**Automated photography studio booth**

**Who needs it and why**
- Fashion web shops photograph and film clothes on a live person every day. A crew costs too much and its pictures vary.
- One stylist should run the whole shoot from a tablet in a walk-in studio.
- This is a premium product. Reliability and even pictures matter more than the last saving.

**Pictures**
- The camera moves by itself, for stills and video. Lens height runs from 600 to 1,700 mm, end to end within 4 s.
- It tilts 25° up and down and uses the full zoom range.
- Framing goes from a 2 m standing figure to a 1.4 m detail.
- The surround is white, with no joints in the picture behind the figure.
- Continuous light comes from above and from one side. The side light swings at least 50° by hand. The shaded side can be brightened or darkened.

**It must fit**
- Camera with 24–105 mm lens: 2.1 kg together; body 158 × 168 × 82 mm with a 1/4-20 base thread; lens 83 mm across and 104 mm long; zoom ring turns 75°
- Tablet: 306 × 221 × 7 mm
- Background paper: 2.72 m rolls, up to 90 mm across
- Room: 3.6 × 6.1 m, 3.3 m high, floor up to 10 mm out of level
- Way in: a goods door 1.2 m wide and 2.3 m high; no module over 150 kg

**Loads and surroundings**
- 1,500 N from a person anywhere on the walking surface
- 150 N from a hand leaning on the tablet
- Indoors, up to 30 °C; air around the electronics below 45 °C
- One 230 V, 16 A socket; 2.4 kW in use
- People stand near moving parts: emergency stop, electrical safety to EN 60204-1

**Making**
- 40 a year, by a sheet-metal and welding shop with a small machine shop
- No money for moulds or press tools
- The laser takes sheets up to 1.5 × 3 m

## Design

**1. The picture sets the length**

The lens looks along the studio at a figure about 3.7 m away. With the camera on its side, the 36 mm edge of its sensor stands vertical. A 2 m figure then needs 36 × 3.7 / 2 = 67 mm of focal length, and 105 mm frames 1.27 m. The zoom covers the brief without moving camera or person along the floor.

What stands beside the runway must stay outside the asked framing. The sides of runway and pillars open at 15°. Even when turned furthest inward, the side equipment stays 14° off the lens axis, so it leaves the picture from about 50 mm up. At 24 mm it shows. The asked framing starts near 67 mm, but the brief also wants the full zoom range, so the buyer must still say whether wider pictures may show it.

**2. A slide behind glass, not an arm**

A robot arm could cover 1.1 m of height, but it would sweep the space where people walk and need a fence. A fixed camera with cropping needs no motion, but gives only one viewpoint. I choose a vertical slide with tilt and zoom, closed in a steel column behind 4 mm toughened glass.

The window is 210 mm wide. At 24 mm and 30° of tilt the corner rays spread 1.02 mm sideways per mm forward. From a pupil some 100 mm behind the glass they need 204 mm.

The window starts 350 mm above the floor. At 24 mm and 25° down, the picture's lower edge falls 1.87 mm per mm forward, and the tilt lowers the pupil by some 28 mm. With the lens at 600 mm that edge meets the glass at 600 - 28 - 100 × 1.87 = 385 mm. A window from 400 mm up would cut it.

**3. Lifting 7 kg quickly and holding it**

- **Load:** the moving head is estimated at 7.1 kg, or 70 N.
- **Screw or belt:** 1.1 m in 4 s needs about 300 mm/s. A 16 mm screw of 10 mm lead would turn at 1,800 rpm, above its whirling speed of about 1,200 over 1.3 m. With a 20 mm lead it would reach that limit at 400 mm/s. A toothed belt has no such limit.
- **Drive:** a 0.64 N m servo, a 5:1 gearbox and a 24-tooth pulley of 5 mm pitch give 0.64 × 5 / 0.0191 = 168 N, about 150 N after losses. At 400 mm/s the motor turns at 1,000 rpm.
- **Holding:** a belt can run back, so the motor has a spring-applied brake.
- **Mast:** 120 × 40 mm aluminium tube with 8 mm walls carries two 15 mm rails. The head's 9 N m turns it by 9,050 × 1,250 / (70,000 × 423,000) = 0.0004 rad at the top, which shifts the picture 1.4 mm at the figure.

**4. Tilt and zoom without altering the camera**

The camera hangs on its side between two ball bearings, its weight near the tilt axis. If the whole 3.2 kg cradle sat 40 mm off, it would need 1.3 N m. A 0.4 N m stepper through two 4:1 belt stages gives 6.4 N m before losses; I rate it at 3. There is no tilt brake, so the cradle may sag when power goes.

The lens keeps its own zoom ring. A split nylon gear of 120 teeth clamps on it, driven by a 24-tooth brass pinion. The 0.12 N m motor gives 0.6 N m before losses. The ring's real torque must be measured.

**5. Light that needs no ceiling**

Fixing the top light to the ceiling would tie each order to a building. Instead two pillars and a closed steel beam form an arch, and two 50 × 40 × 3 mm booms reach back from it. With a top light of about 30 kg centred 1.1 m behind the beam, each boom sees 147 N × 1,100 mm / 6,130 mm³ = 26 MPa.

The side light turns on two friction pivots through 60°. Opposite it hangs a turning board, white on one face and black on the other. It brightens or darkens the shadow without a second lamp.

**6. A floor in carryable frames**

One welded floor would not pass the door. I split it into a runway and two stage rows, mostly of 40 × 60 × 2 mm steel tube, bolted together under 18 mm plywood.

- **Board:** the tubes under it lie up to 586 mm apart between centres. At a free edge, a 150 mm strip sees 1,500 × 586 / 4 / 8,100 = 27 MPa. A 12 mm board would see 61 MPa, more than most plywood bears.
- **Tube:** the longest cross tube spans 1,853 mm. Without help from the stage row bolted to it, it sees 1,500 × 1,853 / 4 / 6,240 = 111 MPa and sags 5 mm.

Thirty levelling feet carry the studio.

**7. White walls wider than a sheet**

The back wall is 2.8 m wide and 2.69 m high. Painted panels from 1.5 m sheet would put a joint behind the figure. Seamless cloth from a 3.2 m roll avoids it. Silicone strips on its edges press into grooves in the aluminium frames. Hooks carry the paper roll, which hangs 7 mm clear of the cloth when full.

**8. Heat, mains and stopping**

Mains stays inside the column; only extra-low voltage leaves it. Computer and supplies lose about 700 W. At an estimated 200 m³/h, the air warms by 700 / (0.056 × 1.2 × 1,005) = 10 K.

The stop button and a switch behind the service panel act through a safety relay. It disables the lift drive, applies the brake and cuts the supply to tilt and zoom.

Eight leads reach the head through an energy chain. Lamp leads run under the runway into the right pillar, and the top light's goes on through the beam, with couplers behind a hatch and under a lid.

**For making**

- Skins, covers and brackets: laser-cut and folded sheet, mostly 2 mm steel on the column and pillars. This needs no tools of its own.
- Floor frames and arch: sawn tube, plate and folded sheet, welded, then powder coated. Sleeves line the bolt holes, so tightening can't crush the tubes.
- Mast: both rail seats and a datum rib milled in one set-up.
- Carriage and yoke: milled aluminium. Their dowel holes are reamed through both pieces, which stay together as marked sets. The mast and its feet are treated alike.
- Zoom gear and ring-light carrier: printed nylon, since a mould is ruled out.
- Bought: camera, tablet, motors, gearbox, rails, bearings, belts, supplies, drives, LED panels, glass and the two widest cloths.

**For assembly and service**

1. Build the head on a bench and set the zoom mesh. Tension the lift belt on the mast, screw the head to the rail blocks and clamp it to the belt.
2. Fit the electronics, run all axes and close the column.
3. On site, bolt and level floor frames and column. Raise the pillars, lay the decks, then set the beam in place.
4. Hang the lamps, board and tablet. Join the lamps' leads at the couplers and the tablet's at its charger.
5. Erect posts, walls and roof; press in the cloths.
6. Test earth and stop circuit, home the axes and set the white balance.

The rear panel opens to the electronics. A key reaches the camera screw through a hole in the right yoke arm.

**Check against the brief**

- **Lens height:** met; 518 to 1,782 mm between the limit switches.
- **Lift time:** met; 1,100 / 400 + 0.4 = 3.2 s at 1 m/s².
- **Tilt:** met; 30° each way. At 24 mm the window leaves the picture whole at 25° of tilt, with the lens anywhere from 600 to 1,700 mm. Beyond that height or tilt its edge can cut the picture.
- **Zoom:** range covered; ring torque to be tested.
- **Framing:** met; 2 m down to 1.27 m.
- **Surround:** met on the wall; at 67 mm the picture takes in 24 × 4.9 / 67 = 1.8 m of its 2.8 m. The bare deck shows its board joints, so paper must be drawn over it.
- **Paper roll:** met; 2,816 mm between the hooks for 2,720 mm of roll, and 7 mm behind it at 90 mm across.
- **Camera and tablet:** met; 1 mm clear under the camera, 0.4 mm round the tablet.
- **Light:** side light met, 60°; shadow control met. The light's level and evenness at the figure are to be measured.
- **Room:** met; 3.20 × 5.49 × 2.94 m over screw heads.
- **Uneven floor:** met; with the column raised 10 mm, its feet keep 14 mm of thread.
- **Door:** met; the runway passes on edge at 1.95 m, the column upright at 2.06 m. The back wall's frame is too large and is screwed together inside.
- **Module mass:** the column is heaviest, estimated at 130 kg; to be weighed.
- **Person on the floor:** met in the steel; its worst case is a load on the free end of a stage beam. At the beam's foot hole it gives 1,500 × 783 × 1,301 / 1,560 / 5,050 = 194 MPa, in steel that yields at 235. The joists' help is not counted. Over its own foot the end joist alone would carry the load at 1,500 × 492 / 5,050 = 146 MPa, or 219 MPa with the usual factor of 1.5 on a live load. The deck then sees 41 MPa; a plywood grade that bears this must still be named.
- **Hand on the tablet:** to be tested. The arm sees only 22 MPa, but its mount puts 58 N m into the pillar's 2 mm face, whose bending must be worked out before release.
- **Power:** to be tested; (1,560 + 120 + 28) / 0.9 + 450 = 2.35 kW, or 10 A, which is only 50 W below the limit, without the lift motor's own losses. If it measures more, the lamps must be capped.
- **Electronics air:** about 40 °C in a 30 °C room; airflow to be tested.
- **Emergency stop, EN 60204-1:** to be tested. The only button is on the column, 2 m from the tablet; a second must go beside the tablet unless the risk assessment shows it needless.
- **Tools and sheet size:** sheet size met. Tools are open: a stock profile must be found for the wall frames, as a die of our own would be a new tool. The largest blank cut in-house, a side cloth, is 1.18 × 2.68 m.
- **One stylist, one tablet:** not shown; the control software isn't in the model yet.
- **Reliability:** not shown; the life of belts, bearings and energy chain is to be worked out.
- **Cost, 40 a year:** not costed; nor are the shop's hours.

design.py (build123d, millimetres) builds the pieces and their assembly, and ends with product, the parts list, where each made piece names the folder of its shop programs. Its other words: bodies: what moves as one, the first standing still; joins: how the copies of a body hold; joints: a tree, each at 0 in the pose drawn; stops: copies that meet at the end of a range; couples: gears, screws, belts and cables; cables: drawn only; order: each copy with the way it comes from, and how far; show: about six seconds of the product at work; carries: the load of its use; yearly: how many are made in a year; spec: the ratings, loads, sizes and flows of such a product; drives: what moves each axis; tools: tool points with their payload; tolerances: datums, sizes and fits that matter, by piece. Part 1 of 6:

FILE: design.py
"""X runs across, y from the column's back edge to the stage, z up from the floor."""

import math
from functools import cache

from build123d import *


def sin(angle):
    return math.sin(math.radians(angle))


def cos(angle):
    return math.cos(math.radians(angle))


def tan(angle):
    return math.tan(math.radians(angle))


X, Y, Z = Vector(1, 0, 0), Vector(0, 1, 0), Vector(0, 0, 1)
SIDES = (1, -1)  # right, left

# ---------------------------------------------------------------- the whole
WIDTH, HEIGHT = 3190, 2940
DECK, SILL = 105, 25  # top of the decks, underside of their frames
SPLAY = 15  # flares, runway, pillars and top light all open toward the stage at this angle
RAKE = 10.5  # the tops of column, pillars and beam rise at this one
SKIN = 2  # sheet of skins and housings
PITCH = {2.5: 0.45, 3: 0.5, 4: 0.7, 5: 0.8, 6: 1, 8: 1.25, 10: 1.5, 12: 1.75}  # ISO 261 coarse
CLEAR = {2.5: 2.9, 3: 3.4, 4: 4.5, 5: 5.5, 6: 6.6, 8: 9, 10: 11, 12: 13.5}  # ISO 273 medium
CLINCH, TAPPING_PILOT = {4: 5.4, 5: 6.4}, 3.3  # holes in thin sheet: for self-clinching nuts, for ST4.2 tapping screws

# ---------------------------------------------------------------- column
COL_HALF, COL_DEPTH = 190, 550
COL_TOP, COL_LEAN = 2005, 254  # height of the back's top edge, and how far it stands forward
FLARE_TOP, RETURN = 505, 20  # apex of the flares; width of the skins' returns on the back
PLINTH_HALF, PLINTH_BACK, PLINTH_T = 164, 14, 4
NOTCH_W, NOTCH_H, INLET_Y = 126, 40, 70
INLET_BOX = (-160, 16, 200)  # left, right and rear wall of the box round the inlet's terminals
HEM_START, SERVICE_HEM = 100, 159.5  # the hems that close the shell's underside
PANEL_FLANGE, LEDGE, LEDGE_Z = 12, (30, 22), (150, 1550)  # the service panel's flanges lie on an angle in each skin
COLUMN_FEET = ((138, 45), (262, 505))
SLEEVE_D, SLEEVE_L, SLEEVE_THREAD = 22, 60, 36
FOOT_BASE, FOOT_STUD, COLUMN_STUD = 15, 40, 50  # levelling feet; the column's sleeves start higher, so its studs are longer
WINDOW_W, WINDOW_Z, GLASS_T, GLASS_LAP = 210, (350, 1990), 4, 15  # as wide as the lens's widest view at full tilt
FAN, FAN_T, FAN_HOLES, FAN_PITCH, FAN_Y, GUARD_T = 60, 25, 50, 85, 62, 4
BIG_FAN, BIG_FAN_HOLES, BIG_FAN_AT, GRILLE = 120, 105, (115, 170), (7, 9.5, 12)  # two more fans, under slots in the cap (width, pitch, count)
LOOM_HOLES = ((135, 170), (-135, 170), (-215, 420))  # through the plinth
GROMMET_D, LOOM_LANE = 40, 7
FILTER_PITCH, FILTER_Y, FILTER_T = 130, 324, 10  # the fans' inlet: three filters on the plinth's top
STOP_BUTTON_AT, EARTH_AT, BOND_AT, LOAD_EARTH_AT = (-145, 1000), (-140, 105), (165, 130), (-120, 72)

# ---------------------------------------------------------------- height axis
MAST_W, MAST_D, MAST_WALL, MAST_FACE, MAST_Z = 120, 40, 8, 260, (200, 1700)
MAST_CUT, DATUM_W, MAST_CAP_T = 2, 10, 3  # the face is milled flat, but for a rib that the right rail lies against
MAST_BACK, MAST_MID = MAST_FACE + MAST_CUT - MAST_D, MAST_FACE + MAST_CUT - MAST_D / 2
TRAVEL, LENS_Z, TILT_Y = 1300, 1150, 390
RAIL_X, RAIL, RAIL_L, RAIL_PITCH, RAIL_HOLES = 45, 15, 1480, 60, 25  # size 15 profile rail, ISO 12090
BLOCK_W, BLOCK_L, BLOCK_H, BLOCK_HOLES, BLOCK_PITCH = 34, 61, 28, 26, 100
CARRIAGE_DROP = 200  # middle of the blocks below the lens
RAIL_Z = LENS_Z - CARRIAGE_DROP
PULLEY_Z, IDLER_Z = 152, 1732
LIFT_TEETH, LIFT_PITCH, LIFT_RATIO = 24, 5, 5
PULLEY_D, PULLEY_W, PULLEY_RIM, BELT_W, BELT_T = 37, 19, 44, 15, 1.5  # AT5, 24 teeth
PULLEY_Y = MAST_FACE + 3
FOOT_T, FOOT_BACK, FOOT_TOP, SHELF_Z = 4, 70, 330, 190
BASE_SCREW_X, MAST_BAR, MAST_BAR_Y = MAST_W / 2 + 26, (340, 40, 12), (FOOT_BACK + 25, MAST_BACK + 5)
SERVO, SERVO_L, GEARBOX_L, SERVO_PCD, SERVO_PILOT, SERVO_SHAFT = 60, 118, 70, 70, 50, 14  # 60 mm servo flange
TENSIONER_T, IDLER_FLANGE, SEAT_608 = 4, 1.5, 21.99  # bearing seats are M7; their shafts are k5, drawn at the nominal size
TENSIONER_HALF, JACK_X, JACK_L = 24, 35, 20
TENSIONER_PLAY = 0.8  # its legs slide on the mast's extruded sides until their screws draw them in
TENSIONER_X = (MAST_W + TENSIONER_PLAY) / 2 + TENSIONER_T
AXLE, AXLE_START = [(8, 11), (6.4, 2), (16, 2.5), (12, 3.5), (8, 14), (6, 0.8), (8, 1.7)], -16  # diameter and length of each step
CLAMP_L, BUFFER_L, STOP_BLOCK, FLAG_BAR = 60, 10, (26, 25, 20), (25, 12)
SWITCH_Z, SWITCH_T = (345, 400, 1635), 14  # lower limit, home, upper limit
SKIN_PAD = (30, 40, 8)
RIB_HALF = COL_HALF - SKIN - SKIN_PAD[2]
RIB_Z, RIB_T, RIB_H, RIB_REACH, RIB_EARS = (400, 520, 1130, 1600), 4, 50, 300, 100
COMPUTER_D, COMPUTER_H = 167, 251
PLATE_HALF, PLATE_Y = 165, MAST_BACK - RIB_T - SKIN
BOARD_W, BOARD_H, BOARD_T, BOARD_HOLES, BOARD_AT, STANDOFF = 160, 100, 1.6, (150, 90), (-72, 1010), 8
PLUGS = {  # on the motion board
    "supply": (-60, -42), "lift": (-38, -42), "tilt": (-16, -42), "zoom": (6, -42), "safety": (44, -42),
    "low": (-60, 42), "home": (-42, 42), "high": (-24, 42), "head": (4, 42), "top": (27, 42), "strip": (43, 42), "usb": (62, 20),
}
UNITS = {  # width, height, depth; x and z on the electronics plate
    "Breaker": ((36, 85, 75), (-143, 610)),
    "Mains terminals": ((50, 60, 55), (-95, 610)),
    "Safety relay": ((45, 100, 80), (-140, 760)),
    "Lamp fuses": ((54, 80, 65), (-90, 760)),
    "Lift supply": ((215, 115, 30), (50, 620)),
    "Logic supply": ((159, 97, 30), (65, 760)),
    "Lift drive": ((76, 100, 34), (-110, 885)),
    "Tilt drive": ((70, 86, 27), (0, 885)),
    "Zoom drive": ((70, 86, 27), (110, 885)),
    "Router": ((95, 60, 25), (95, 980)),
    "USB hub": ((95, 40, 20), (95, 1065)),
}
ON_DIN_RAIL, DIN_RAIL, DIN_RAIL_X, DIN_RAIL_HOLES = ("Breaker", "Mains terminals", "Safety relay", "Lamp fuses"), (100, 35, 7.5, 1), -113, 70  # EN 60715 TH 35-7.5
BASE_THREADS = {"Lift supply": (4, 150, 50), "Logic supply": (3, 78, 0)}  # size and pitches of the threads in their bases; the other units have flanges
LAMP_SUPPLY, LAMP_SUPPLY_Y, EAR = (295, 127, 41), 452, 7

# ---------------------------------------------------------------- head, about the crossing of lens and tilt axes
TILT_RANGE, ZOOM_RANGE = 30, 75
YOKE_X, YOKE_T, CARRIAGE_T, CARRIAGE_H = 104, 10, 10, 164
CARRIAGE_Y = MAST_FACE + BLOCK_H - TILT_Y
CRADLE_X, CRADLE_FLOOR, CRADLE_T, CRADLE_Y = 90, -85, 5, (-50, 102)
TILT_BEARING, SEAT_BORE = (27.99, 8), 22  # M7 seat of a 6001 bearing
LAY_PILOT, LAY_BORE, LAY_FLANGE, LAY_PCD, LAY_SLIDE, LAY_WASHER_T = (28, 2), 16, (56, 4), 44, 2, 1.6  # the lay housing slides in its seat
LAY_SEAT_DEEP = LAY_PILOT[1] + 0.3  # only the housing's flange bears on the arm
TRUNNION_D, TRUNNION_FLANGE, TRUNNION_PCD = 12, 34, 25
TRUNNION_FLAT, LAY_FLAT, MAGNET_POCKET, PINION_HUB = (5.5, 31), (3.5, 40), (6.1, 3), (14, 6)  # flats: from the axis, and where they begin
CAMERA_BACK, CAMERA_FRONT, CAMERA_W, CAMERA_SCREW_Y, KEY_WAY_D = -66, -4, 158, -30, 7
FENCE, FENCE_Z, FENCE_SCREWS_Z, PORT_NOTCH = (8, 10), (-71, 20), (-26, -66), (45, -20)  # the bar that squares the camera; the floor's notch for its plugs
LENS_D, LENS_L, ZOOM_RING = 83, 104, (30, 68)
MODULE, COLLAR_TEETH, PINION_TEETH, COLLAR_Y, COLLAR_W, BACKLASH = 0.8, 120, 24, 60, 8, 0.12
ZOOM_DROP, ZOOM_FACE, ZOOM_PLATE_T = MODULE * (COLLAR_TEETH + PINION_TEETH) / 2, 49, 3
ZOOM_BRACKET_Y, ZOOM_SLIDE, ZOOM_SLIDE_AT = ZOOM_FACE + ZOOM_PLATE_T, 2, (-9, 30)  # the motor's plate slides on the bracket to set the mesh
ZOOM_MOTOR_L, ZOOM_SHAFT, TILT_MOTOR_L, TILT_SHAFT = 51, 20, 68, 24  # catalogue lengths of NEMA 11 and NEMA 17
RING_Y, RING_OD, RING_ID, RING_DEEP, RING_PCD, RING_BOARD = 84, 128, 86, 22, 107, (121, 93)
FIRST_STAGE, SECOND_STAGE = (2, 20, 80, 280), (3, 18, 72, 444)  # belt pitch, teeth, teeth, belt length
LAY_ANGLE, MOTOR_ANGLE = 17, 48  # lay shaft behind the plumb of the tilt axis; motor ahead of the lay shaft's
FIRST_X, SECOND_X = -115.5, -132  # inner faces of the two belt stages' pulleys
STOP_PIN_R, LEAD_CLIP_AT = 50, (50, 21)
CHAIN, CHAIN_ROOM, CHAIN_REACH, CHAIN_T, CHAIN_LINK_Y = (15, 47), (10, 40), 31, 3, (-10, 10, 40)  # energy chain, outside and inside; its end link's mouth, tongue and comb

# ---------------------------------------------------------------- floor
RUN_HALF, APRON_Y, ROW = 342, 2906, 1274
RUN_END_T = 3
RAIL_TUBE, FLOOR_TUBE, BASE_TUBE = (40, 80, 2), (40, 60, 2), (32, 80, 2)  # width, height, wall
PLY, CRUSH = 18, (20, 4.5)  # the tube that lines a bolt's way through a frame
TUBE_Z = DECK - PLY - FLOOR_TUBE[1] / 2
CROSS_Y = (573, 1150, 1730, 2300, 2886)
RUN_FEET_Y = (585, 1543, 2460)
BAY = 521  # pitch of the joists; a board covers two bays
FLOOR_HALF = 3 * BAY
JOIST_X = (20 - FLOOR_HALF, *(k * BAY for k in range(-2, 3)), FLOOR_HALF - 20)
ROW_Y = (APRON_Y + ROW / 2, APRON_Y + 3 * ROW / 2)
BOARD_X, BOARD_SCREW_X, RUN_SCREW_X = (-2 * BAY, 0, 2 * BAY), 400, 250
BEAM_FEET_X, JOIST_FOOT_Y, TIE_X, PLINTH_BOLT_X = (-1530, -BAY, BAY, 1530), 125, 780, 200
COVER_SLOTS_Y, BASE_END, BASE_FEET_Y = (-302, 405), 5490, (4204, 5466)
THREAD_SLEEVE_D, THREAD_SLEEVE_TAP = 12, 15  # in the base rails

# ---------------------------------------------------------------- arch; a pillar's origin is its inner front corner
PILLAR_X, PILLAR_Y, PILLAR_FOOT, PILLAR_TOP = 835, 2510, 85, 2385
PILLAR_W, PILLAR_D, PILLAR_LEAN, PILLAR_TAPER, PILLAR_RETURN = 285, 390, 168, 145, 25
PILLAR_LAP = RUN_HALF + (PILLAR_Y - COL_DEPTH) * tan(SPLAY) - PILLAR_X  # it overhangs the runway's edge by this
BAND_INSET, BAND_T, SOLE_T, TONGUE_T, HEAD_SINK = 22, 3, 4, 6, 5
TAPPED_T = 10  # link, head and nut plates, which take M8 and M10 screws
PILLAR_FEET = ((240, 58), (322, 350))
LINK_BOLTS = (110, 300)
CORE, CORE_AT = (60, 60, 3), (160, 335)
MOUNT_AT, MOUNT_W, MOUNT_H, MOUNT_HOLES, PAD_T = (87, 1090), 64, 74, (44, 54), 6
SOLE_WAY, REAR_WAY, MOUNT_WAY, STRIP_WAY = (200, 200), (250, 520), (0, -24), (-70, -900)  # holes for leads
SOLE_WAY_D, LEAD_WAY_D, MOUNT_WAY_D, BEAM_WAY_D = 50, 30, 18, 60  # each passes its leads' plugs
HATCH, HATCH_LAP, HATCH_AT = (100, 120), 15, (280, 400)  # in each pillar's rear face
COUPLER, COUPLER_AXIS, COUPLER_HOLES, PLUG = (32, 40, 34), 19, (44, 20), ((20, 15), (26, 25), (14, 10))  # a plug's nose, grip and tail
CHARGER = (76, 60, 25)
BIGHT_DROP, BIGHT_W = 130, 40  # the tablet's lead hangs in a bight in the pillar, and the swivel draws on it
BEAM, BEAM_PROUD, BEAM_END_T = (200, 100, 2), 70, 3
LID, LID_SCREWS, BEAM_PAD, DRAIN_Y = (1280, 190, 1), (550, 85), (180, 60, 4), 85
HAND_WAY, HAND_WAY_X, BEAM_COUPLER_X = (160, 90), 540, 560  # under the lid
BOOM, BOOM_X, BOOM_PLATE, BOOM_DROP = (50, 40, 3), 375, (110, 80, 8), 72  # arms that carry the top light
DOUBLER, BOOM_WAY_D, BOOM_BUSH_L = (150, 94, 8), 32, 20  # the doubler spreads a boom's moment to the beam's corners

# ---------------------------------------------------------------- top light, about its back's upper edge
LIGHT_AT, LIGHT_TILT = (4092, 2910), 39
LIGHT_BACK, LIGHT_DEEP, LIGHT_NOSE, LIGHT_TAIL, LIP, LIGHT_BEND = 460, 90, 105, 22, 45, 4
PANEL, PANEL_PITCH, PANEL_ROWS, PANEL_HOLE = (360, 410, 25), 375, (-50, -430), 128
HAND_HOLE, WIRE_SCREW, PANEL_CORNER = (1110, -240), (1170, -235), 170
LIGHT_LEAD_X = 8  # the lead enters beside the rib
LIGHT_RIB_T, DIFFUSER_T, DIFFUSER_PITCH, DIFFUSER_SLOT = 3, 3, 350, (9, 4.5)  # acrylic grows with heat, so its holes are slots
VENT_ROWS, VENT_PITCH = ((737, 7), (957, 8)), 17  # first x, count

# ---------------------------------------------------------------- strip light, reflector, tablet
PIVOT_Y, PIVOT_MID, ROOT_SPAN, ROOT_T, ROOT_H, ROOT_HOLES = 3206, 1260, 1040, 8, 115, 90
ARM_W, ARM_T, ARM_TIP = 40, 20, 20
STRIP_X, STRIP_TURN, STRIP_RANGE = 1056, 56, 60
STRIP_W, STRIP_BACK, STRIP_FRONT, STRIP_HALF, STRIP_END_T = 345, -150, 40, 1038, 6
STRIP_SLOT_PITCH, STRIP_SLOTS, STRIP_SCREWS_Z = 24, 85, (-1005, 0, 1005)
STRIP_UNIT, STRIP_UNIT_PITCH, SPINE_W, SPINE_H, SPINE_T = (280, 320, 25), 330, 100, 30, 3
REFLECTOR_X, REFLECTOR_TURN, REFLECTOR_W, REFLECTOR_HALF, REFLECTOR_CORE = -962, 12, 500, 991, 15
FORK, FORK_L, FORK_HEAD, PAD_H, PAD_L = 32, 63, 12, 15, 76
FACE_T, SINK_D = 1.5, 8.4  # the reflector's faces; countersink of ISO 7050 ST4.2
FORK_GAP = REFLECTOR_CORE + 2 * FACE_T + 0.3
SHOULDER_D, SHOULDER_L = 8, 16  # ISO 7379 shoulder screw 8 x 16
BUSH_D, BUSH_L, BUSH_BORE, BUSH_FLANGE_D, BUSH_FLANGE, PIVOT_BORE = 12, 4, 8.3, 32, 2, 18
WASHER_T, DISC, DISCS, DISC_PACK = 1.6, (8.2, 16, 0.6), 4, 3  # four DIN 2093 B16 in series, 4.2 free: at 3 they press with 375 N
PIVOT_WEB = SHOULDER_L - BUSH_FLANGE - WASHER_T - DISC_PACK
STOP_HEAD, STRIP_STOP_R, NECK_W, NECK_STOP_Y = 10, 80, 70, 23  # the heads of M6 screws meet the arms' sides
TABLET, TABLET_LEAN, TABLET_FACING, TABLET_Z, TABLET_REACH = (306, 221, 7), 28, -37, 1105, 62
SWIVEL_ARM, SWIVEL_SKEW, NECK_T, TRAY_RIM, TRAY_FLOOR = 190, 20, 6, 6, 5
SWIVEL_BIAS = 9  # the swivel's half turn is set round so far, to keep the tablet's plug off the pillar
TRAY_BORE, PLUG_NOTCH, POWER_NOTCH, HOME_BUTTON = 8.5, 16, (85, 30, 8), (143, 14)  # for the neck screws' heads, and the tablet's socket and buttons
TRAY_PROUD, TRAY_LUG, TRAY_LIP = 6, (55, 44), 200  # two lugs beside the plug (place, length) and a lip below
SPINDLE_D, SPINDLE_FLANGE, SPINDLE_PCD, SWIVEL_BUSH = 12, (34, 5), 25, (16, 8, 12.2)

# ---------------------------------------------------------------- stage
WALL_Y, WALL_TOP, ROOF_FALL = (4162, 5345), 2790, 5.7
PROFILE_T, PROFILE_BACK, KEDER, CLOTH_T = 32, 7, (3, 9), 0.5
PROFILE_D, PROFILE_WALL, PROFILE_LAND = 60, 2.5, 5  # behind the cloth; lands in the chamber's corners guide the keys
BEAD = (0.5, 9)  # the keder's barb, and how far from the middle it catches
WALL_L, WALL_H = WALL_Y[1] - WALL_Y[0], WALL_TOP - DECK
WALL_HOLES, ROOF_HOLES, STILE_HOLES = (150, 590, 1030), (62, 500, 935), (-900, 0, 900)
KEY_LEG, KEY_SCREW, KEY_T, KEY_PLAY = 130, (80, 115), 20, 1  # the keys keep the plate's rolled faces
POST_W, POST_D, POST_TOP = 195, 80, 2840
HOOK, HOOK_T, HOOK_AT = (80, 100, 40), 6, (1411, 2645)  # for a paper roll's rod: reach, height, height of the tip
HOOK_SEAT, HOOK_WALL = 32, 12  # the seat holds a full 2,720 mm roll clear of the back cloth
CORNER_PLATE_Y, CORNER_SCREWS_Y = (5227, 5493), (5272, 5399, 5470)


# ================================================================ tools for building pieces
def aim(point, way):
    """A place whose z points that way: a screw's head lies on this side."""
    return Plane(origin=Vector(point), z_dir=Vector(way)).location


def across(v):
    return Vector(-v.X, v.Y, v.Z)


def both(places):
    """Round things on the right, and their twins on the left."""
    return [*places, *(aim(across(p.position), across(p.z_axis.direction)) for p in places)]


def pair(place, t):
    """A piece of even thickness t on the right, and the same piece turned over on the left."""
    p = Plane(place)
    return [place, Plane(across(p.origin + p.z_dir * t), across(p.x_dir), -across(p.z_dir)).location]


def on(frames, places):
    return [f * p for f in frames for p in places]


def seen(frame, places):
    """Those places in the frame's own coordinates."""
    return [frame.inverse() * p for p in places]


def square(w, h):
    return [(i * w / 2, j * h / 2) for i in SIDES for j in SIDES]


def ring(count, pcd, start=0):
    return [(pcd / 2 * cos(start + k * 360 / count), pcd / 2 * sin(start + k * 360 / count)) for k in range(count)]


def spots(points, z=0):
    return [Pos(x, y, z) for x, y in points]


def block(xs, ys, zs, mode=Mode.ADD):
    with Locations((sum(xs) / 2, sum(ys) / 2, sum(zs) / 2)):
        Box(*(abs(b - a) for a, b in (xs, ys, zs)), mode=mode)


def rod(d, z0, z1, mode=Mode.ADD):
    with Locations((0, 0, (z0 + z1) / 2)):
        Cylinder(d / 2, abs(z1 - z0), mode=mode)


def holes(places, d, depth, start=-1):
    """Holes along the screws at those places, from start to depth under their heads."""
    with Locations(*places):
        rod(d, -depth, -start, Mode.SUBTRACT)


def blind(places, d, depth, start=0, core=None):
    """A blind hole, threaded or reamed to depth; the core drill goes on, and leaves its point."""
    core, more = (core, 0.5) if core else (d - PITCH[d], 3 * PITCH[d])
    end = -start - depth
    drill = revolved([(0, 1 - start), (d / 2, 1 - start), (d / 2, end), (core / 2, end), (core / 2, end - more), (0, end - more - 0.3 * core)])
    with Locations(*places):
        add(drill, mode=Mode.SUBTRACT)


def seat(d, depth, lead=0.4):
    """A bore from z = 0, with a lead-in."""
    lead_z = math.copysign(lead, depth)
    add(revolved([(0, 0), (d / 2 + lead, 0), (d / 2, lead_z), (d / 2, depth), (0, depth)]), mode=Mode.SUBTRACT)


def outline(corners, radius=0, plane=Plane.XY):
    face = Face(Wire.make_polygon([Vector(*c) for c in corners]))
    face = face if face.normal_at().Z > 0 else -face
    return plane * (face.fillet_2d(radius, face.vertices()) if radius else face)


def revolved(profile):
    """A solid of revolution about z from (radius, z) corners."""
    return Solid.revolve(Face(Wire.make_polygon([(r, 0, z) for r, z in profile])), 360, Axis.Z)


def shaft(steps, start=0, bevel=0.4):
    """A shaft from (diameter, length) steps along z, with a lead-in on each outer corner."""
    profile, z = [(0, start)], start
    for k, (d, length) in enumerate(steps):
        before, after = steps[k - 1][0] if k else 0, steps[k + 1][0] if k + 1 < len(steps) else 0
        r, z0, z = d / 2, z, z + length
        profile += [(r - bevel, z0), (r, z0 + bevel)] if d - before > 2.5 else [(r, z0)]
        profile += [(r, z - bevel), (r - bevel, z)] if d - after > 2.5 else [(r, z)]
    return revolved([*profile, (0, z)])


def arc_slot(radius, width, middle, sweep, plane=Plane.XY):
    with BuildSketch() as slot:
        SlotArc(Edge.make_circle(radius, start_angle=-sweep / 2, end_angle=sweep / 2).rotate(Axis.Z, middle), width)
    return plane * slot.sketch


def tube(size, length):
    """Rectangular tube along x, about its middle: width along y, height along z."""
    w, h, wall = size
    with BuildSketch(Plane.YZ) as section:
        RectangleRounded(w, h, 1.5 * wall)
        RectangleRounded(w - 2 * wall, h - 2 * wall, wall / 2, mode=Mode.SUBTRACT)
    extrude(section.sketch, amount=length / 2, both=True)


def mitre(frame, *places):
    """Saws off what lies above those places."""
    for place in seen(frame, places):
        split(bisect_by=Plane(place), keep=Keep.BOTTOM)


def skirt(rim, down, t):
    """The walls of a tray that hang from its rim, each cut back to clear its neighbours."""
    rim, walls = [Vector(*p) for p in rim], []
    back = lambda k: t / tan((rim[k - 1] - rim[k]).get_angle(rim[(k + 1) % len(rim)] - rim[k]) / 2) + 0.4
    for k in range(len(rim)):
        way = (rim[k] - rim[k - 1]).normalized()
        a, b = rim[k - 1] + way * back((k - 1) % len(rim)), rim[k] - way * back(k)
        walls.append([a, b, b + down, a + down])
    return walls


def onto(place, points):
    """Points moved along x onto the plane of a place, in its coordinates."""
    plane = Plane(place)
    return [tuple(plane.to_local_coords(p + X * (plane.origin - p).dot(plane.z_dir) / plane.z_dir.X))[:2] for p in points]


def folded(t, outside, *panels, r=None):
    """Sheet of thickness t behind flat panels, each given by its outer corners. Where a panel shares an edge with an
    earlier one they are joined by a bend of inside radius r, with a relief if the edge runs on."""
    r, rims, seams = r or t, [[Vector(*p) for p in panel] for panel in panels], []
    sides = lambda rim: list(zip(rim, rim[1:] + rim[:1]))
    normal = lambda rim: sum((a.cross(b) for a, b in sides(rim)), Vector()).normalized()
    patch = lambda *corners: Face(Wire.make_polygon(corners))
    if normal(rims[0]).dot(Vector(outside)) < 0:
        rims[0].reverse()
    for j in range(1, len(rims)):
        for i, (a, b), (c, d) in ((i, p, q) for i in range(j) for p in sides(rims[i]) for q in sides(rims[j])):
            e = (b - a).normalized()
            own, other = (0, (b - a).length), sorted(((c - a).dot(e), (d - a).dot(e)))
            span = max(own[0], other[0]), min(own[1], other[1])
            if max((p - a).cross(e).length for p in (c, d)) < 1e-5 and span[1] - span[0] > t:
                if (d - c).dot(e) > 0:
                    rims[j].reverse()
                seams.append((i, j, a, e, span, own, other))
                break
    faces, normals, bends = [patch(*rim) for rim in rims], [normal(rim) for rim in rims], []
    for i, j, a, e, span, *edges in seams:
        inward = normals[i].cross(e), e.cross(normals[j])
        radius, angle = r + t if inward[1].dot(normals[i]) < 0 else -r, normals[i].get_angle(normals[j])
        setback = abs(radius) * tan(angle / 2)
        for k, u, edge in zip((i, j), inward, edges):
            cut = lambda s0, s1, deep: faces[k].cut(patch(a + e * s0 - u, a + e * s1 - u, a + e * s1 + u * deep, a + e * s0 + u * deep)).faces()[0]
            runs_on = [abs(s - end) > 4 * (r + t) for s, end in zip(span, edge)]
            faces[k] = cut(span[0] - (0 if runs_on[0] else 30), span[1] + (0 if runs_on[1] else 30), setback)
            for s, way, relief in zip(span, (-1, 1), runs_on):
                faces[k] = cut(s, s + way * t, setback + t) if relief else faces[k]
        bends.append((i, j, a, e, span, inward, radius, angle, setback))
    solids = [Solid.extrude(face, -n * t) for face, n in zip(faces, normals)]
    for i, j, a, e, span, inward, radius, angle, setback in bends:
        runs = [[(Vector(v) - a).dot(e) for v in faces[k].vertices() if abs((Vector(v) - a).dot(u) - setback) < 1e-5] for k, u in zip((i, j), inward)]
        p, q = (a + e * s + inward[0] * setback for s in (max(span[0], *map(min, runs)), min(span[1], *map(max, runs))))
        solids.append(Solid.revolve(patch(p, q, q - normals[i] * t, p - normals[i] * t), angle, Axis(p - normals[i] * radius, normals[i].cross(normals[j]))))
    add(solids[0].fuse(*solids[1:], tol=1e-5) if seams else solids[0])


def gear(teeth, phase=0):
    """Involute spur teeth of 20 degrees, thinned for backlash; the first stands at phase."""
    pitch = MODULE * teeth / 2
    base, tip, root = pitch * cos(20), pitch + MODULE, pitch - 1.25 * MODULE
    involute = lambda r: math.degrees(math.tan(a := math.acos(min(1, base / r))) - a)
    half = lambda r: 90 / teeth - math.degrees(BACKLASH / 2 / pitch) + involute(pitch) - involute(r)
    radii, edges = (max(base, root), pitch, tip), []
    for k in range(teeth):
        at = lambda r, side, k=k: Vector(r, 0).rotate(Axis.Z, phase + k * 360 / teeth + side * half(r))
        edges += [Edge.make_three_point_arc(*(at(r, side) for r in radii)) for side in SIDES]
        edges += [Edge.make_three_point_arc(at(tip, -1), at(tip, 0), at(tip, 1)), Edge.make_line(at(root, 1), at(root, -1, k + 1))]
        edges += [Edge.make_line(at(root, side), at(base, side)) for side in SIDES if root < base]
    return Face(Wire(edges))


def belt_loop(r0, r1, centres):
    """The outline round two wheels, at the origin and at x = centres."""
    way = Vector((r0 - r1) / centres, math.sqrt(1 - ((r0 - r1) / centres) ** 2))
    a, b = way * r0, X * centres + way * r1
    c, d = Vector(b.X, -b.Y), Vector(a.X, -a.Y)
    return Face(Wire([Edge.make_line(a, b), Edge.make_three_point_arc(b, X * (centres + r1), c), Edge.make_line(c, d), Edge.make_three_point_arc(d, -X * r0, a)]))


def centres(stage):
    """Centre distance of a belt stage, from its stock belt."""
    pitch, small, large, length = stage
    b = length - pitch * (small + large) / 2
    return (b + math.sqrt(b * b - 2 * (pitch * (large - small) / math.pi) ** 2)) / 4


def pulley_d(pitch, teeth):
    """Outside diameter of a toothed pulley: the belt's cords lie an eighth of a pitch above it."""
    return pitch * teeth / math.pi - pitch / 4


# ================================================================ where things lie
HERE = Location()


def col_back(z):
    return COL_LEAN * (z - DECK) / (COL_TOP - DECK)


def col_top(y):
    return COL_TOP + (y - COL_LEAN) * tan(RAKE)


def run_half(y):
    return RUN_HALF + (y - COL_DEPTH) * tan(SPLAY)


def cone(y):
    """x of the upright plane that holds a pillar's inner face and the top light's end."""
    return PILLAR_X + (y - PILLAR_Y) * tan(SPLAY)


def pillar_inner(y):
    return y * tan(SPLAY)


def pillar_front(z):
    return PILLAR_LEAN * (z - PILLAR_FOOT) / (PILLAR_TOP - PILLAR_FOOT)


def pillar_outer(y, z):
    return PILLAR_W + y * tan(SPLAY) - PILLAR_TAPER * (z - PILLAR_FOOT) / (PILLAR_TOP - PILLAR_FOOT)


def pillar_top(y):
    return PILLAR_TOP + (y - PILLAR_LEAN) * tan(RAKE)


ALONG, OUTWARD = Vector(sin(SPLAY), cos(SPLAY), 0), Vector(cos(SPLAY), -sin(SPLAY), 0)  # the runway's right edge

# column
CAP = Pos(0, COL_LEAN, COL_TOP) * Rot(RAKE, 0, 0)
CAP_L = (COL_DEPTH - COL_LEAN) / cos(RAKE)
FANS = [CAP * Pos(k * FAN_PITCH, FAN_Y, 0) for k in (-1, 0, 1)]
BIG_FANS = [CAP * Pos(s * BIG_FAN_AT[0], BIG_FAN_AT[1], 0) for s in SIDES]
FAN_FIXINGS = on(FANS, spots(square(FAN_HOLES, FAN_HOLES)[::3], GUARD_T)) + on(BIG_FANS, spots(square(BIG_FAN_HOLES, BIG_FAN_HOLES)))
FILTERS = [Pos(k * FILTER_PITCH, FILTER_Y, DECK) for k in (-1, 0, 1)]
MAST = Pos(0, MAST_MID, 0)
MAST_CAP = Pos(0, (MAST_BACK + MAST_FACE) / 2, MAST_Z[1])
MAST_DOWELS = both([aim((MAST_W / 2 - MAST_WALL, MAST_MID, z), X) for z in (MAST_Z[0] + 10, FOOT_TOP - 10)])
JACKS = [Pos(s * JACK_X, MAST_MID, IDLER_Z - TENSIONER_HALF + TENSIONER_T) for s in SIDES]
RIBS = [Pos(0, MAST_BACK, z) for z in RIB_Z]
RAILS = [Plane((s * RAIL_X, MAST_FACE, RAIL_Z), Z, Y).location for s in SIDES]
RAIL_HOLES_AT = [Pos((k - RAIL_HOLES // 2) * RAIL_PITCH, 0, RAIL - 5.3) for k in range(RAIL_HOLES)]
BLOCKS = on(RAILS, [Pos(s * BLOCK_PITCH / 2, 0, 0) for s in SIDES])
DRIVE = Plane((0, MAST_FACE - FOOT_T, PULLEY_Z), Z, Y).location  # the gearbox's face
SERVO_AT = DRIVE * Pos(0, 0, -GEARBOX_L)
SERVO_HOLES = ring(4, SERVO_PCD, 45)
HUB_SCREW = aim((3, 10.3, 14 - GEARBOX_L), X)
PULLEY, IDLER = (Plane((0, PULLEY_Y, z), Z, Y).location for z in (PULLEY_Z, IDLER_Z))
STOPS = [Plane((0, MAST_FACE, RAIL_Z - s * (TRAVEL / 2 + CLAMP_L / 2 + BUFFER_L + STOP_BLOCK[1] / 2)), -s * X, Y).location for s in SIDES]
BUFFER = aim((0, STOP_BLOCK[1] / 2, 12), Y)
SWITCHES = [Plane((-MAST_W / 2, MAST_MID, z), Z, -X).location for z in SWITCH_Z]
PANEL_SWITCH = Plane((130, MAST_BACK - RIB_T, RIB_Z[3]), X, -Y).location
COMPUTER_Y = MAST_BACK - RIB_T - COMPUTER_D / 2
UNIT_AT = {name: Plane((x, PLATE_Y, z), X, -Y).location for name, (_, (x, z)) in UNITS.items()}
FLANGED = [name for name in UNITS if name not in (*ON_DIN_RAIL, *BASE_THREADS)]
DIN_RAILS = [Plane((DIN_RAIL_X, PLATE_Y, UNITS[name][1][1]), X, -Y).location for name in ON_DIN_RAIL[::2]]
LAMP_SUPPLY_AT = Pos(0, LAMP_SUPPLY_Y, DECK)
MAST_BARS = [Pos(0, y, DECK - PLINTH_T - MAST_BAR[2]) for y in MAST_BAR_Y]
PLATE = Plane((0, PLATE_Y + SKIN, (RIB_Z[1] + RIB_Z[2]) / 2), X, -Y).location
BOARD = Plane((BOARD_AT[0], PLATE_Y + SKIN - STANDOFF, BOARD_AT[1]), X, -Y).location
INLET_PLATE = Plane((0, INLET_Y + 3, SILL + 2), X, -Y).location
INLET, SOCKET = INLET_PLATE * Pos(-20, 21, 3), INLET_PLATE * Pos(40, 21, 3)
SENSOR = Plane((0, COL_DEPTH - 55, 1962), -X, Y).location
STOP_BUTTON = aim((STOP_BUTTON_AT[0], COL_DEPTH, STOP_BUTTON_AT[1]), Y)
SKIN_PADS = [Plane((s * (COL_HALF - SKIN), MAST_BACK + 20, z), Y, -s * X).location for s in SIDES for z in RIB_Z]
EARTH, LOAD_EARTH, BONDS = Pos(*EARTH_AT, DECK), Pos(*LOAD_EARTH_AT, DECK), [Pos(s * BOND_AT[0], BOND_AT[1], DECK) for s in SIDES]
BACK_UP = Vector(0, COL_LEAN, COL_TOP - DECK).normalized()  # up the column's back
LEDGES = [Plane((s * (COL_HALF - SKIN), col_back(sum(LEDGE_Z) / 2), sum(LEDGE_Z) / 2), s * X, s * BACK_UP).location for s in SIDES]
EARTHED = {  # each cover's earth stud; its lead leaves along x. The first three go to the right bonding stud, the others to the left one
    "Right skin": Plane((COL_HALF - SKIN, 150, 460), -Z, -X).location,
    "Front panel": Plane((200, COL_DEPTH - SKIN, 200), -Z, -Y).location,
    "Cap": CAP * Plane((150, 45, -SKIN), Y, -Z).location,
    "Left skin": Plane((SKIN - COL_HALF, 150, 460), -Z, X).location,
    "Service panel": Plane((-120, col_back(300) + SKIN / BACK_UP.Z, 300), -BACK_UP, BACK_UP.cross(X)).location,
    "Electronics plate": Plane((-140, PLATE_Y, 530), -Z, -Y).location,
}
STUD_FLANGE, LUG_T = 1.5, 1
STUDS = [(EARTH, 1), *((bond, 3) for bond in BONDS), *((stud, 1) for stud in EARTHED.values()), (LOAD_EARTH, 1)]  # with the number of lugs on each
LUGS = [stud * Pos(0, 0, STUD_FLANGE + k * LUG_T) for stud, count in STUDS for k in range(count)]
CHAIN_HOLES = spots([(-13, -4), (-13, 18)], CHAIN_T)
CHAIN_LINK_HOLES = [aim((CHAIN_ROOM[0] / 2, 18, CHAIN_REACH + s * 12), -X) for s in SIDES]

# head
HEAD = Pos(0, TILT_Y, LENS_Z)
LAY = Vector(0, -sin(LAY_ANGLE), -cos(LAY_ANGLE)) * centres(SECOND_STAGE)
MOTOR = LAY + Vector(0, sin(MOTOR_ANGLE), -cos(MOTOR_ANGLE)) * centres(FIRST_STAGE)


def leftward(at, x):
    return Plane((x, at.Y, at.Z), Y, -X).location


def rightward(at, x):
    return Plane((x, at.Y, at.Z), Y, X).location


def forward(x, y, z):
    return Plane((x, y, z), Z, Y).location


AXIS = Vector()
TRUNNIONS = [leftward(AXIS, -CRADLE_X), rightward(AXIS, CRADLE_X)]
TILT_BEARINGS = [leftward(AXIS, -YOKE_X), rightward(AXIS, YOKE_X)]
LAY_HOUSING, TILT_MOTOR = rightward(LAY, -YOKE_X), leftward(MOTOR, -YOKE_X)
LAY_BEARINGS = [LAY_HOUSING * Pos(0, 0, z) for z in (-2, 15)]
LAY_SCREWS = spots(ring(3, LAY_PCD, 90), LAY_FLANGE[1])
LAY_SHAFT = leftward(LAY, -YOKE_X + 22)
TILT_PULLEYS = {  # place; pitch, teeth, width, hub's diameter and length (negative: behind), bore, set screw, shaft's flat
    "Tilt motor pulley": (leftward(MOTOR, FIRST_X), (*FIRST_STAGE[:2], 8, 16, 6, 5, 3, 2)),
    "Lay wheel": (leftward(LAY, FIRST_X), (FIRST_STAGE[0], FIRST_STAGE[2], 8, 22, 8, 8, 4, 3.5)),
    "Lay pulley": (leftward(LAY, SECOND_X), (*SECOND_STAGE[:2], 11, 20, 8, 8, 4, 3.5)),
    "Tilt wheel": (leftward(AXIS, SECOND_X), (SECOND_STAGE[0], SECOND_STAGE[2], 11, 26, -10, 12, 4, 5.5)),
}
ENCODER = rightward(AXIS, YOKE_X + YOKE_T)
TILT_STOP = leftward(-Z * STOP_PIN_R, YOKE_X)
CHAIN_ENDS = [Plane((RIB_HALF - RIB_T, RIB_REACH - 25, RIB_Z[2] - 8), -Y, -X).location, HEAD * rightward(Vector(0, -5, -130), YOKE_X + YOKE_T)]
CLAMP_X = (PULLEY_D / 2 - 25, PULLEY_D / 2)
FLAG = forward(-71, CARRIAGE_Y, 40 - CARRIAGE_DROP)
ZOOM_MOTOR, COLLAR = forward(0, ZOOM_FACE, -ZOOM_DROP), forward(0, COLLAR_Y, 0)
PINION = Plane((0, COLLAR_Y + COLLAR_W + 1, -ZOOM_DROP), Z, -Y).location  # its hub looks at the motor
ZOOM_SWITCH = forward(-32, ZOOM_BRACKET_Y + SKIN, -48)
RING = forward(0, RING_Y, 0)
FLOOR_IN = CRADLE_FLOOR + CRADLE_T
LEAD_CLIP, LEAD_CLIP_RING = Plane((*LEAD_CLIP_AT, CRADLE_FLOOR), -X, -Z).location, (0, 14, 7.5)
CAMERA_SCREW = aim((CRADLE_X, CAMERA_SCREW_Y, 0), X)

# floor
RUN_MID = (COL_DEPTH + RUN_END_T + APRON_Y) / 2
RUN_L = (APRON_Y - COL_DEPTH - RUN_END_T) / cos(SPLAY)
RUN_RAIL_X = run_half(RUN_MID) - RAIL_TUBE[0] / 2 / cos(SPLAY)
RUN_RAILS = [Pos(s * RUN_RAIL_X, RUN_MID, (SILL + DECK) / 2) * Rot(0, 0, 90 - s * SPLAY) for s in SIDES]
RUN_END = Plane((0, COL_DEPTH + RUN_END_T, SILL), X, -Y).location
RUN_DECKS = ((COL_DEPTH + RUN_END_T, CROSS_Y[2]), (CROSS_Y[2], APRON_Y))
BEAM_OFFSET = (ROW - FLOOR_TUBE[0]) / 2
FLOOR_BEAMS = [Pos(0, y + s * BEAM_OFFSET, TUBE_Z) for y in ROW_Y for s in (-1, 1)]
JOISTS = [Pos(x, y, TUBE_Z) * Rot(0, 0, 90) for y in ROW_Y for x in JOIST_X]
BOARDS = [Pos(x, y, DECK - PLY) for y in ROW_Y for x in BOARD_X]
BOARD_SCREWS = spots(square(2 * BOARD_SCREW_X, 2 * BEAM_OFFSET), PLY)
COVERS = pair(Plane((FLOOR_HALF, ROW_Y[0], SILL), Y, X).location, 3)
BASE_X, BASE_MID = FLOOR_HALF + BASE_TUBE[0] / 2, (APRON_Y + ROW + BASE_END) / 2
BASE_RAILS = [Pos(s * BASE_X, BASE_MID, (SILL + DECK) / 2) * Rot(0, 0, 90) for s in SIDES]
TUBE_SILL = TUBE_Z - FLOOR_TUBE[1] / 2
RUN_NUTS = both([aim((RUN_RAIL_X + (y - RUN_MID) * tan(SPLAY), y, SILL), -Z) for y in RUN_FEET_Y])
APRON_NUTS = [aim((x, ROW_Y[0] - BEAM_OFFSET, TUBE_SILL), -Z) for x in BEAM_FEET_X] + [aim((x, ROW_Y[0] + JOIST_FOOT_Y, TUBE_SILL), -Z) for x in JOIST_X[::2]]
STAGE_NUTS = [aim((x, ROW_Y[1] + s * BEAM_OFFSET, TUBE_SILL), -Z) for s in (-1, 1) for x in BEAM_FEET_X[1:3]] + both([aim((BASE_X, y, SILL), -Z) for y in BASE_FEET_Y])
CRUSH_SLEEVES = both([aim((x, y - FLOOR_TUBE[0] / 2, TUBE_Z), Y) for x, y in ((PLINTH_BOLT_X, CROSS_Y[0]), (TIE_X, CROSS_Y[4]), *((TIE_X, beam.position.Y) for beam in FLOOR_BEAMS))])
THREAD_SLEEVES = both([aim((WIDTH / 2, y, (SILL + DECK) / 2), X) for y in CORNER_SCREWS_Y])
PLINTH_NUTS = both([aim((PLINTH_BOLT_X, COL_DEPTH - PLINTH_T, TUBE_Z), -Y)])

# arch
PILLARS = [Pos(s * PILLAR_X, PILLAR_Y, 0) for s in SIDES]
PILLAR_HEAD = Pos(0, PILLAR_LEAN, PILLAR_TOP) * Rot(RAKE, 0, 0)
LINK = Plane((PILLAR_LAP, 0, SILL), ALONG, OUTWARD).location
FRONT_LEAN = math.degrees(math.atan(PILLAR_LEAN / (PILLAR_TOP - PILLAR_FOOT)))
MOUNT = Pos(MOUNT_AT[0], pillar_front(MOUNT_AT[1]), MOUNT_AT[1]) * Rot(90 - FRONT_LEAN, 0, 0)  # z points out of the front face
MOUNTS = [Pos(s * (PILLAR_X + MOUNT_AT[0]), PILLAR_Y + pillar_front(MOUNT_AT[1]), MOUNT_AT[1]) * Rot(90 - FRONT_LEAN, 0, 0) * Pos(0, 0, -SKIN) for s in SIDES]
ROOT_X = (-REFLECTOR_X - PILLAR_X, STRIP_X - PILLAR_X)
ROOT_Z = [PIVOT_MID + s * ROOT_SPAN for s in SIDES]
ROOT_HOLES_AT = [aim((x, PILLAR_D, z + s * ROOT_HOLES / 2), Y) for x in ROOT_X for z in ROOT_Z for s in SIDES]
NUT_PLATES = [Plane((sum(ROOT_X) / 2, PILLAR_D - SKIN, z), X, -Y).location for z in ROOT_Z]
SLEEVES = both([Pos(x, y, DECK - PLINTH_T - SLEEVE_L) for x, y in COLUMN_FEET]) + both([PILLARS[0] * Pos(x, y, SILL) for x, y in PILLAR_FEET])
FEET = [Pos(p.position.X, p.position.Y, 0) for p in SLEEVES + RUN_NUTS + APRON_NUTS + STAGE_NUTS]
CROSSBEAM = Pos(0, PILLAR_Y, 0) * PILLAR_HEAD * Pos(0, BEAM[0] / 2 - BEAM_PROUD, -BEAM[1] / 2)
BEAM_END = Plane(Vector(cone(CROSSBEAM.position.Y), CROSSBEAM.position.Y, CROSSBEAM.position.Z) - OUTWARD * (BEAM_END_T + 0.5), ALONG, OUTWARD).location
BEAM_WAY = aim((BEAM_END * Pos(45, 0, 0)).position, OUTWARD)  # the lamp lead's way from pillar to beam
TONGUE_HOLES = [(pillar_inner(PILLAR_LEAN + v) + u, v) for u in (35, 110) for v in (30, 115)]
HATCHES = [Plane((s * (PILLAR_X + HATCH_AT[0]), PILLAR_Y + PILLAR_D, HATCH_AT[1]), -X, Y).location for s in SIDES]
HATCH_HOLES = square(HATCH[0] + HATCH_LAP, HATCH[1] + HATCH_LAP)
CHARGER_AT = HATCHES[1] * Rot(0, 180, 0)
COUPLERS = [HATCHES[0] * Rot(0, 180, 0) * Pos(s * COUPLER_HOLES[0] / 2, 0, 0) for s in SIDES]  # the strip light's and the top light's; y runs toward the lamp
COUPLERS += [CROSSBEAM * Plane((BEAM_COUPLER_X, BEAM[0] / 2 - BEAM[2], 0), Z, -Y).location]
COUPLER_MOUTHS = [Plane((0, s * COUPLER[1] / 2, COUPLER_AXIS), Z, s * Y).location for s in (-1, 1)]
COUPLER_THREADS = [aim((0, s * COUPLER_HOLES[1] / 2, 0), -Z) for s in SIDES]
LEAD_PLUGS = on(COUPLERS, COUPLER_MOUTHS)
LID_AT = CROSSBEAM * Pos(0, 0, BEAM[1] / 2)
LID_HOLES = [(k * LID_SCREWS[0], s * LID_SCREWS[1]) for k in (-1, 0, 1) for s in SIDES]

# top light
LIGHT = Pos(0, *LIGHT_AT) * Rot(LIGHT_TILT, 0, 0)
NOSE_TOP, NOSE_FOOT = Vector(0, -LIGHT_BACK, 0), Vector(0, -LIGHT_BACK - LIGHT_NOSE, -LIGHT_DEEP)
NOSE = Plane(NOSE_TOP, X, X.cross(NOSE_TOP - NOSE_FOOT)).location  # the front face: y runs up it, z out of it
BOOM_PLATES = [LIGHT * NOSE * Pos(s * BOOM_X, -BOOM_DROP, 0) for s in SIDES]
BOOM_END = CROSSBEAM.inverse() * BOOM_PLATES[0] * Pos(0, 0, BOOM_PLATE[2])
BOOM_ROOT = BEAM[0] / 2 + DOUBLER[2]
BOOM_L = BOOM_END.position.Y - BOOM_ROOT
BOOMS = [CROSSBEAM * Pos(s * BOOM_X, BOOM_ROOT + BOOM_L / 2, BOOM_END.position.Z) * Rot(0, 0, 90) for s in SIDES]
DOUBLERS = [CROSSBEAM * Plane((s * BOOM_X, BEAM[0] / 2, 0), -X, Y).location for s in SIDES]
LIGHT_RIBS = [Plane((s * BOOM_X - LIGHT_RIB_T / 2, 0, 0), Y, X).location for s in SIDES]
BOOM_HOLES = square(BOOM_PLATE[0] - 26, BOOM_PLATE[1] - 26)
PANELS = [Pos((k - 2.5) * PANEL_PITCH, sum(PANEL_ROWS) / 2, -SKIN) for k in range(6)]
PANEL_HOLES = [(x, s * (PANEL_ROWS[0] - PANEL_ROWS[1]) / 2) for x in (-PANEL_CORNER, -PANEL_HOLE, 0, PANEL_HOLE, PANEL_CORNER) for s in SIDES]
PANEL_SCREWS = [p * Pos(x, y, SKIN) for p, shift in zip(PANELS, (-1, 0, 0, 0, 0, 1)) for x, y in PANEL_HOLES if x == shift * PANEL_HOLE or shift and x == shift * PANEL_CORNER and y < 0]
WIRE_SCREWS = both([Pos(*WIRE_SCREW, 0)])  # they close the threads for a safety wire
LIGHT_SCREWS = [aim((k * DIFFUSER_PITCH, y, -LIGHT_DEEP - DIFFUSER_T), -Z) for y in (-LIGHT_TAIL - LIP + 11, -LIGHT_BACK - LIGHT_NOSE + LIP - 11) for k in range(-3, 4)]
LIGHT_END = Plane(Vector(cone(LIGHT_AT[0]), *LIGHT_AT), ALONG, OUTWARD).location

# hand pivots; an arm's frame has its origin on the axis, in the face that looks at the moving part, with z toward it
STRIP = Pos(STRIP_X, PIVOT_Y, PIVOT_MID) * Rot(0, 0, STRIP_TURN)
REFLECTOR = Pos(REFLECTOR_X, PIVOT_Y, PIVOT_MID) * Rot(0, 0, REFLECTOR_TURN)
FORK_Z = REFLECTOR_HALF + FORK_HEAD
ARM_L = PIVOT_Y - PILLAR_Y - PILLAR_D - ROOT_T
LAMP_ARMS, REFLECTOR_ARMS = ([Plane((x, PIVOT_Y, PIVOT_MID + s * (z + BUSH_FLANGE)), Y, -s * Z).location for s in SIDES] for x, z in ((STRIP_X, STRIP_HALF), (REFLECTOR_X, FORK_Z)))
ROOTS = [Plane((x, PILLAR_Y + PILLAR_D, z), -X, Y).location for x in (STRIP_X, REFLECTOR_X) for z in ROOT_Z]
FORKS = [REFLECTOR * Rot(turn, 0, 0) * Pos(0, 0, FORK_Z) for turn in (0, 180)]
STRIP_ENDS = [STRIP * Pos(0, 0, z) for z in (STRIP_HALF - STRIP_END_T, -STRIP_HALF)]
STOP_REACH = (ARM_W + STOP_HEAD) / 2
STRIP_STOP_ANGLE = STRIP_RANGE / 2 + math.degrees(math.asin(STOP_REACH / STRIP_STOP_R))

STRIP_STOPS = [tuple(Vector(0, -STRIP_STOP_R).rotate(Axis.Z, s * STRIP_STOP_ANGLE - STRIP_TURN))[:2] for s in SIDES]
NECK_STOPS = [Rot(0, 0, SWIVEL_BIAS) * aim((STOP_REACH, s * NECK_STOP_Y, 0), -Z) for s in (-1, 1)]
STRIP_ENTRY = aim((-STRIP_W / 2, *STRIP_WAY), -X)
STRIP_UNITS = [Plane((0, STRIP_BACK + SKIN + SPINE_H, (k - 2.5) * STRIP_UNIT_PITCH), -X, Y).location for k in range(6)]
STRIP_UNIT_HOLES = [(SPINE_W / 2 + 16, 110), (-SPINE_W / 2 - 16, -110)]
STRIP_FRONT_SCREWS = [aim((s * (STRIP_W / 2 - 15), STRIP_FRONT + DIFFUSER_T, z), Y) for s in SIDES for z in (-960, -320, 320, 960)]
SWIVEL_ROOT = (MOUNTS[1] * Pos(0, 0, PAD_T)).position
SWIVEL_WAY = Vector(sin(SWIVEL_SKEW), -cos(SWIVEL_SKEW), 0)
SWIVEL = Plane(SWIVEL_ROOT + SWIVEL_WAY * SWIVEL_ARM + Z * 10, SWIVEL_WAY, Z).location
NECK = Pos(SWIVEL.position + Z * BUSH_FLANGE) * Rot(0, 0, TABLET_FACING)
TRAY_AT = Plane((TABLET_REACH - 10, 0, TABLET_Z - NECK.position.Z - 5), Y, (cos(TABLET_LEAN), 0, sin(TABLET_LEAN))).location  # its back, seen from the neck
TRAY = NECK * TRAY_AT
TRAY_T = TRAY_FLOOR + TABLET[2]
NECK_HOLES = [(-12, -25), (12, -25), (0, -55)]
BEZEL_HOLES = square(TABLET[0] + 1, TABLET[1] + 1)
PIVOTS = [*LAMP_ARMS, *REFLECTOR_ARMS]
SWIVEL_BUSHES = [SWIVEL, SWIVEL * Pos(0, 0, -ARM_T) * Rot(180, 0, 0)]
SWIVEL_BACK = SWIVEL_BUSHES[1] * Pos(0, 0, BUSH_FLANGE)
SPINDLE_SCREWS = spots(ring(3, SPINDLE_PCD), NECK_T + SPINDLE_FLANGE[1])
TABLET_PLUG = Plane((TABLET[0] / 2, 0, TRAY_FLOOR + TABLET[2] / 2), Y, X).location

# stage; a frame lies in its own xy, about its middle
WALL_X, WALL_MID, BACK_W, ROOF_W = (WIDTH - PROFILE_T) / 2, (DECK + WALL_TOP) / 2, WIDTH - 2 * POST_W, WIDTH - 2 * PROFILE_T
SIDE_WALLS = [Plane((s * WALL_X, sum(WALL_Y) / 2, WALL_MID), Y, X).location for s in SIDES]
BACK_WALL = Plane((0, WALL_Y[1] + PROFILE_T / 2, WALL_MID), X, -Y).location
ROOF = Pos(0, WALL_Y[0], HEIGHT) * Rot(-ROOF_FALL, 0, 0) * Pos(0, WALL_L / 2 + 3, -PROFILE_T / 2) * Rot(0, 0, 90)
FRAMES = [(SIDE_WALLS[0], WALL_L, WALL_H), (SIDE_WALLS[1], WALL_L, WALL_H), (BACK_WALL, BACK_W, WALL_H), (ROOF, WALL_L, ROOF_W)]


def rails(frame, w, h):
    return [frame * Pos(0, -h / 2, 0), frame * Pos(0, h / 2, 0) * Rot(180, 0, 0)]


def stiles(frame, w, h):
    return [frame * Pos(-w / 2, 0, 0) * Rot(0, 0, 90) * Rot(180, 0, 0), frame * Pos(w / 2, 0, 0) * Rot(0, 0, 90)]


WALL_RAILS = [*rails(*FRAMES[0]), *rails(*FRAMES[1]), *rails(*FRAMES[3])]
FRONT_POSTS = [stiles(*f)[0] for f in FRAMES[:2]]
STILES = [*(stiles(*f)[1] for f in FRAMES[:2]), *stiles(*FRAMES[2])]
KEYS = [f * Pos(x, y, 0) * Rot(0, 0, turn) for f, w, h in FRAMES for x, y, turn in ((-w / 2, -h / 2, 0), (-w / 2, h / 2, 270), (w / 2, -h / 2, 90), (w / 2, h / 2, 180))]
KEY_SCREWS = [place for x in KEY_SCREW for place in (aim((x, PROFILE_D, 0), Y), aim((PROFILE_D, x, 0), X))]
POST_MID = (DECK + POST_TOP) / 2
POSTS = [Pos(s * (WIDTH - POST_W) / 2, WALL_Y[1], POST_MID) * Rot(0, turn, 0) for s, turn in ((1, 0), (-1, 180))]
HOOKS = [Plane((s * HOOK_AT[0] + HOOK_T / 2, WALL_Y[1], HOOK_AT[1]), -Y, -X).location for s in SIDES]
RAIL_FIXINGS = [aim((x - WALL_L / 2, PROFILE_BACK, 0), Y) for x in WALL_HOLES]
STILE_FIXINGS = [aim((z + POST_MID - WALL_MID, PROFILE_BACK, 0), Y) for z in STILE_HOLES]
WEDGES = [Pos(s * WIDTH / 2, WALL_Y[0], WALL_TOP) for s in SIDES]
WEDGE_PLATE = Plane((WIDTH / 2 - PROFILE_T, WALL_Y[0], WALL_TOP), Y, X).location
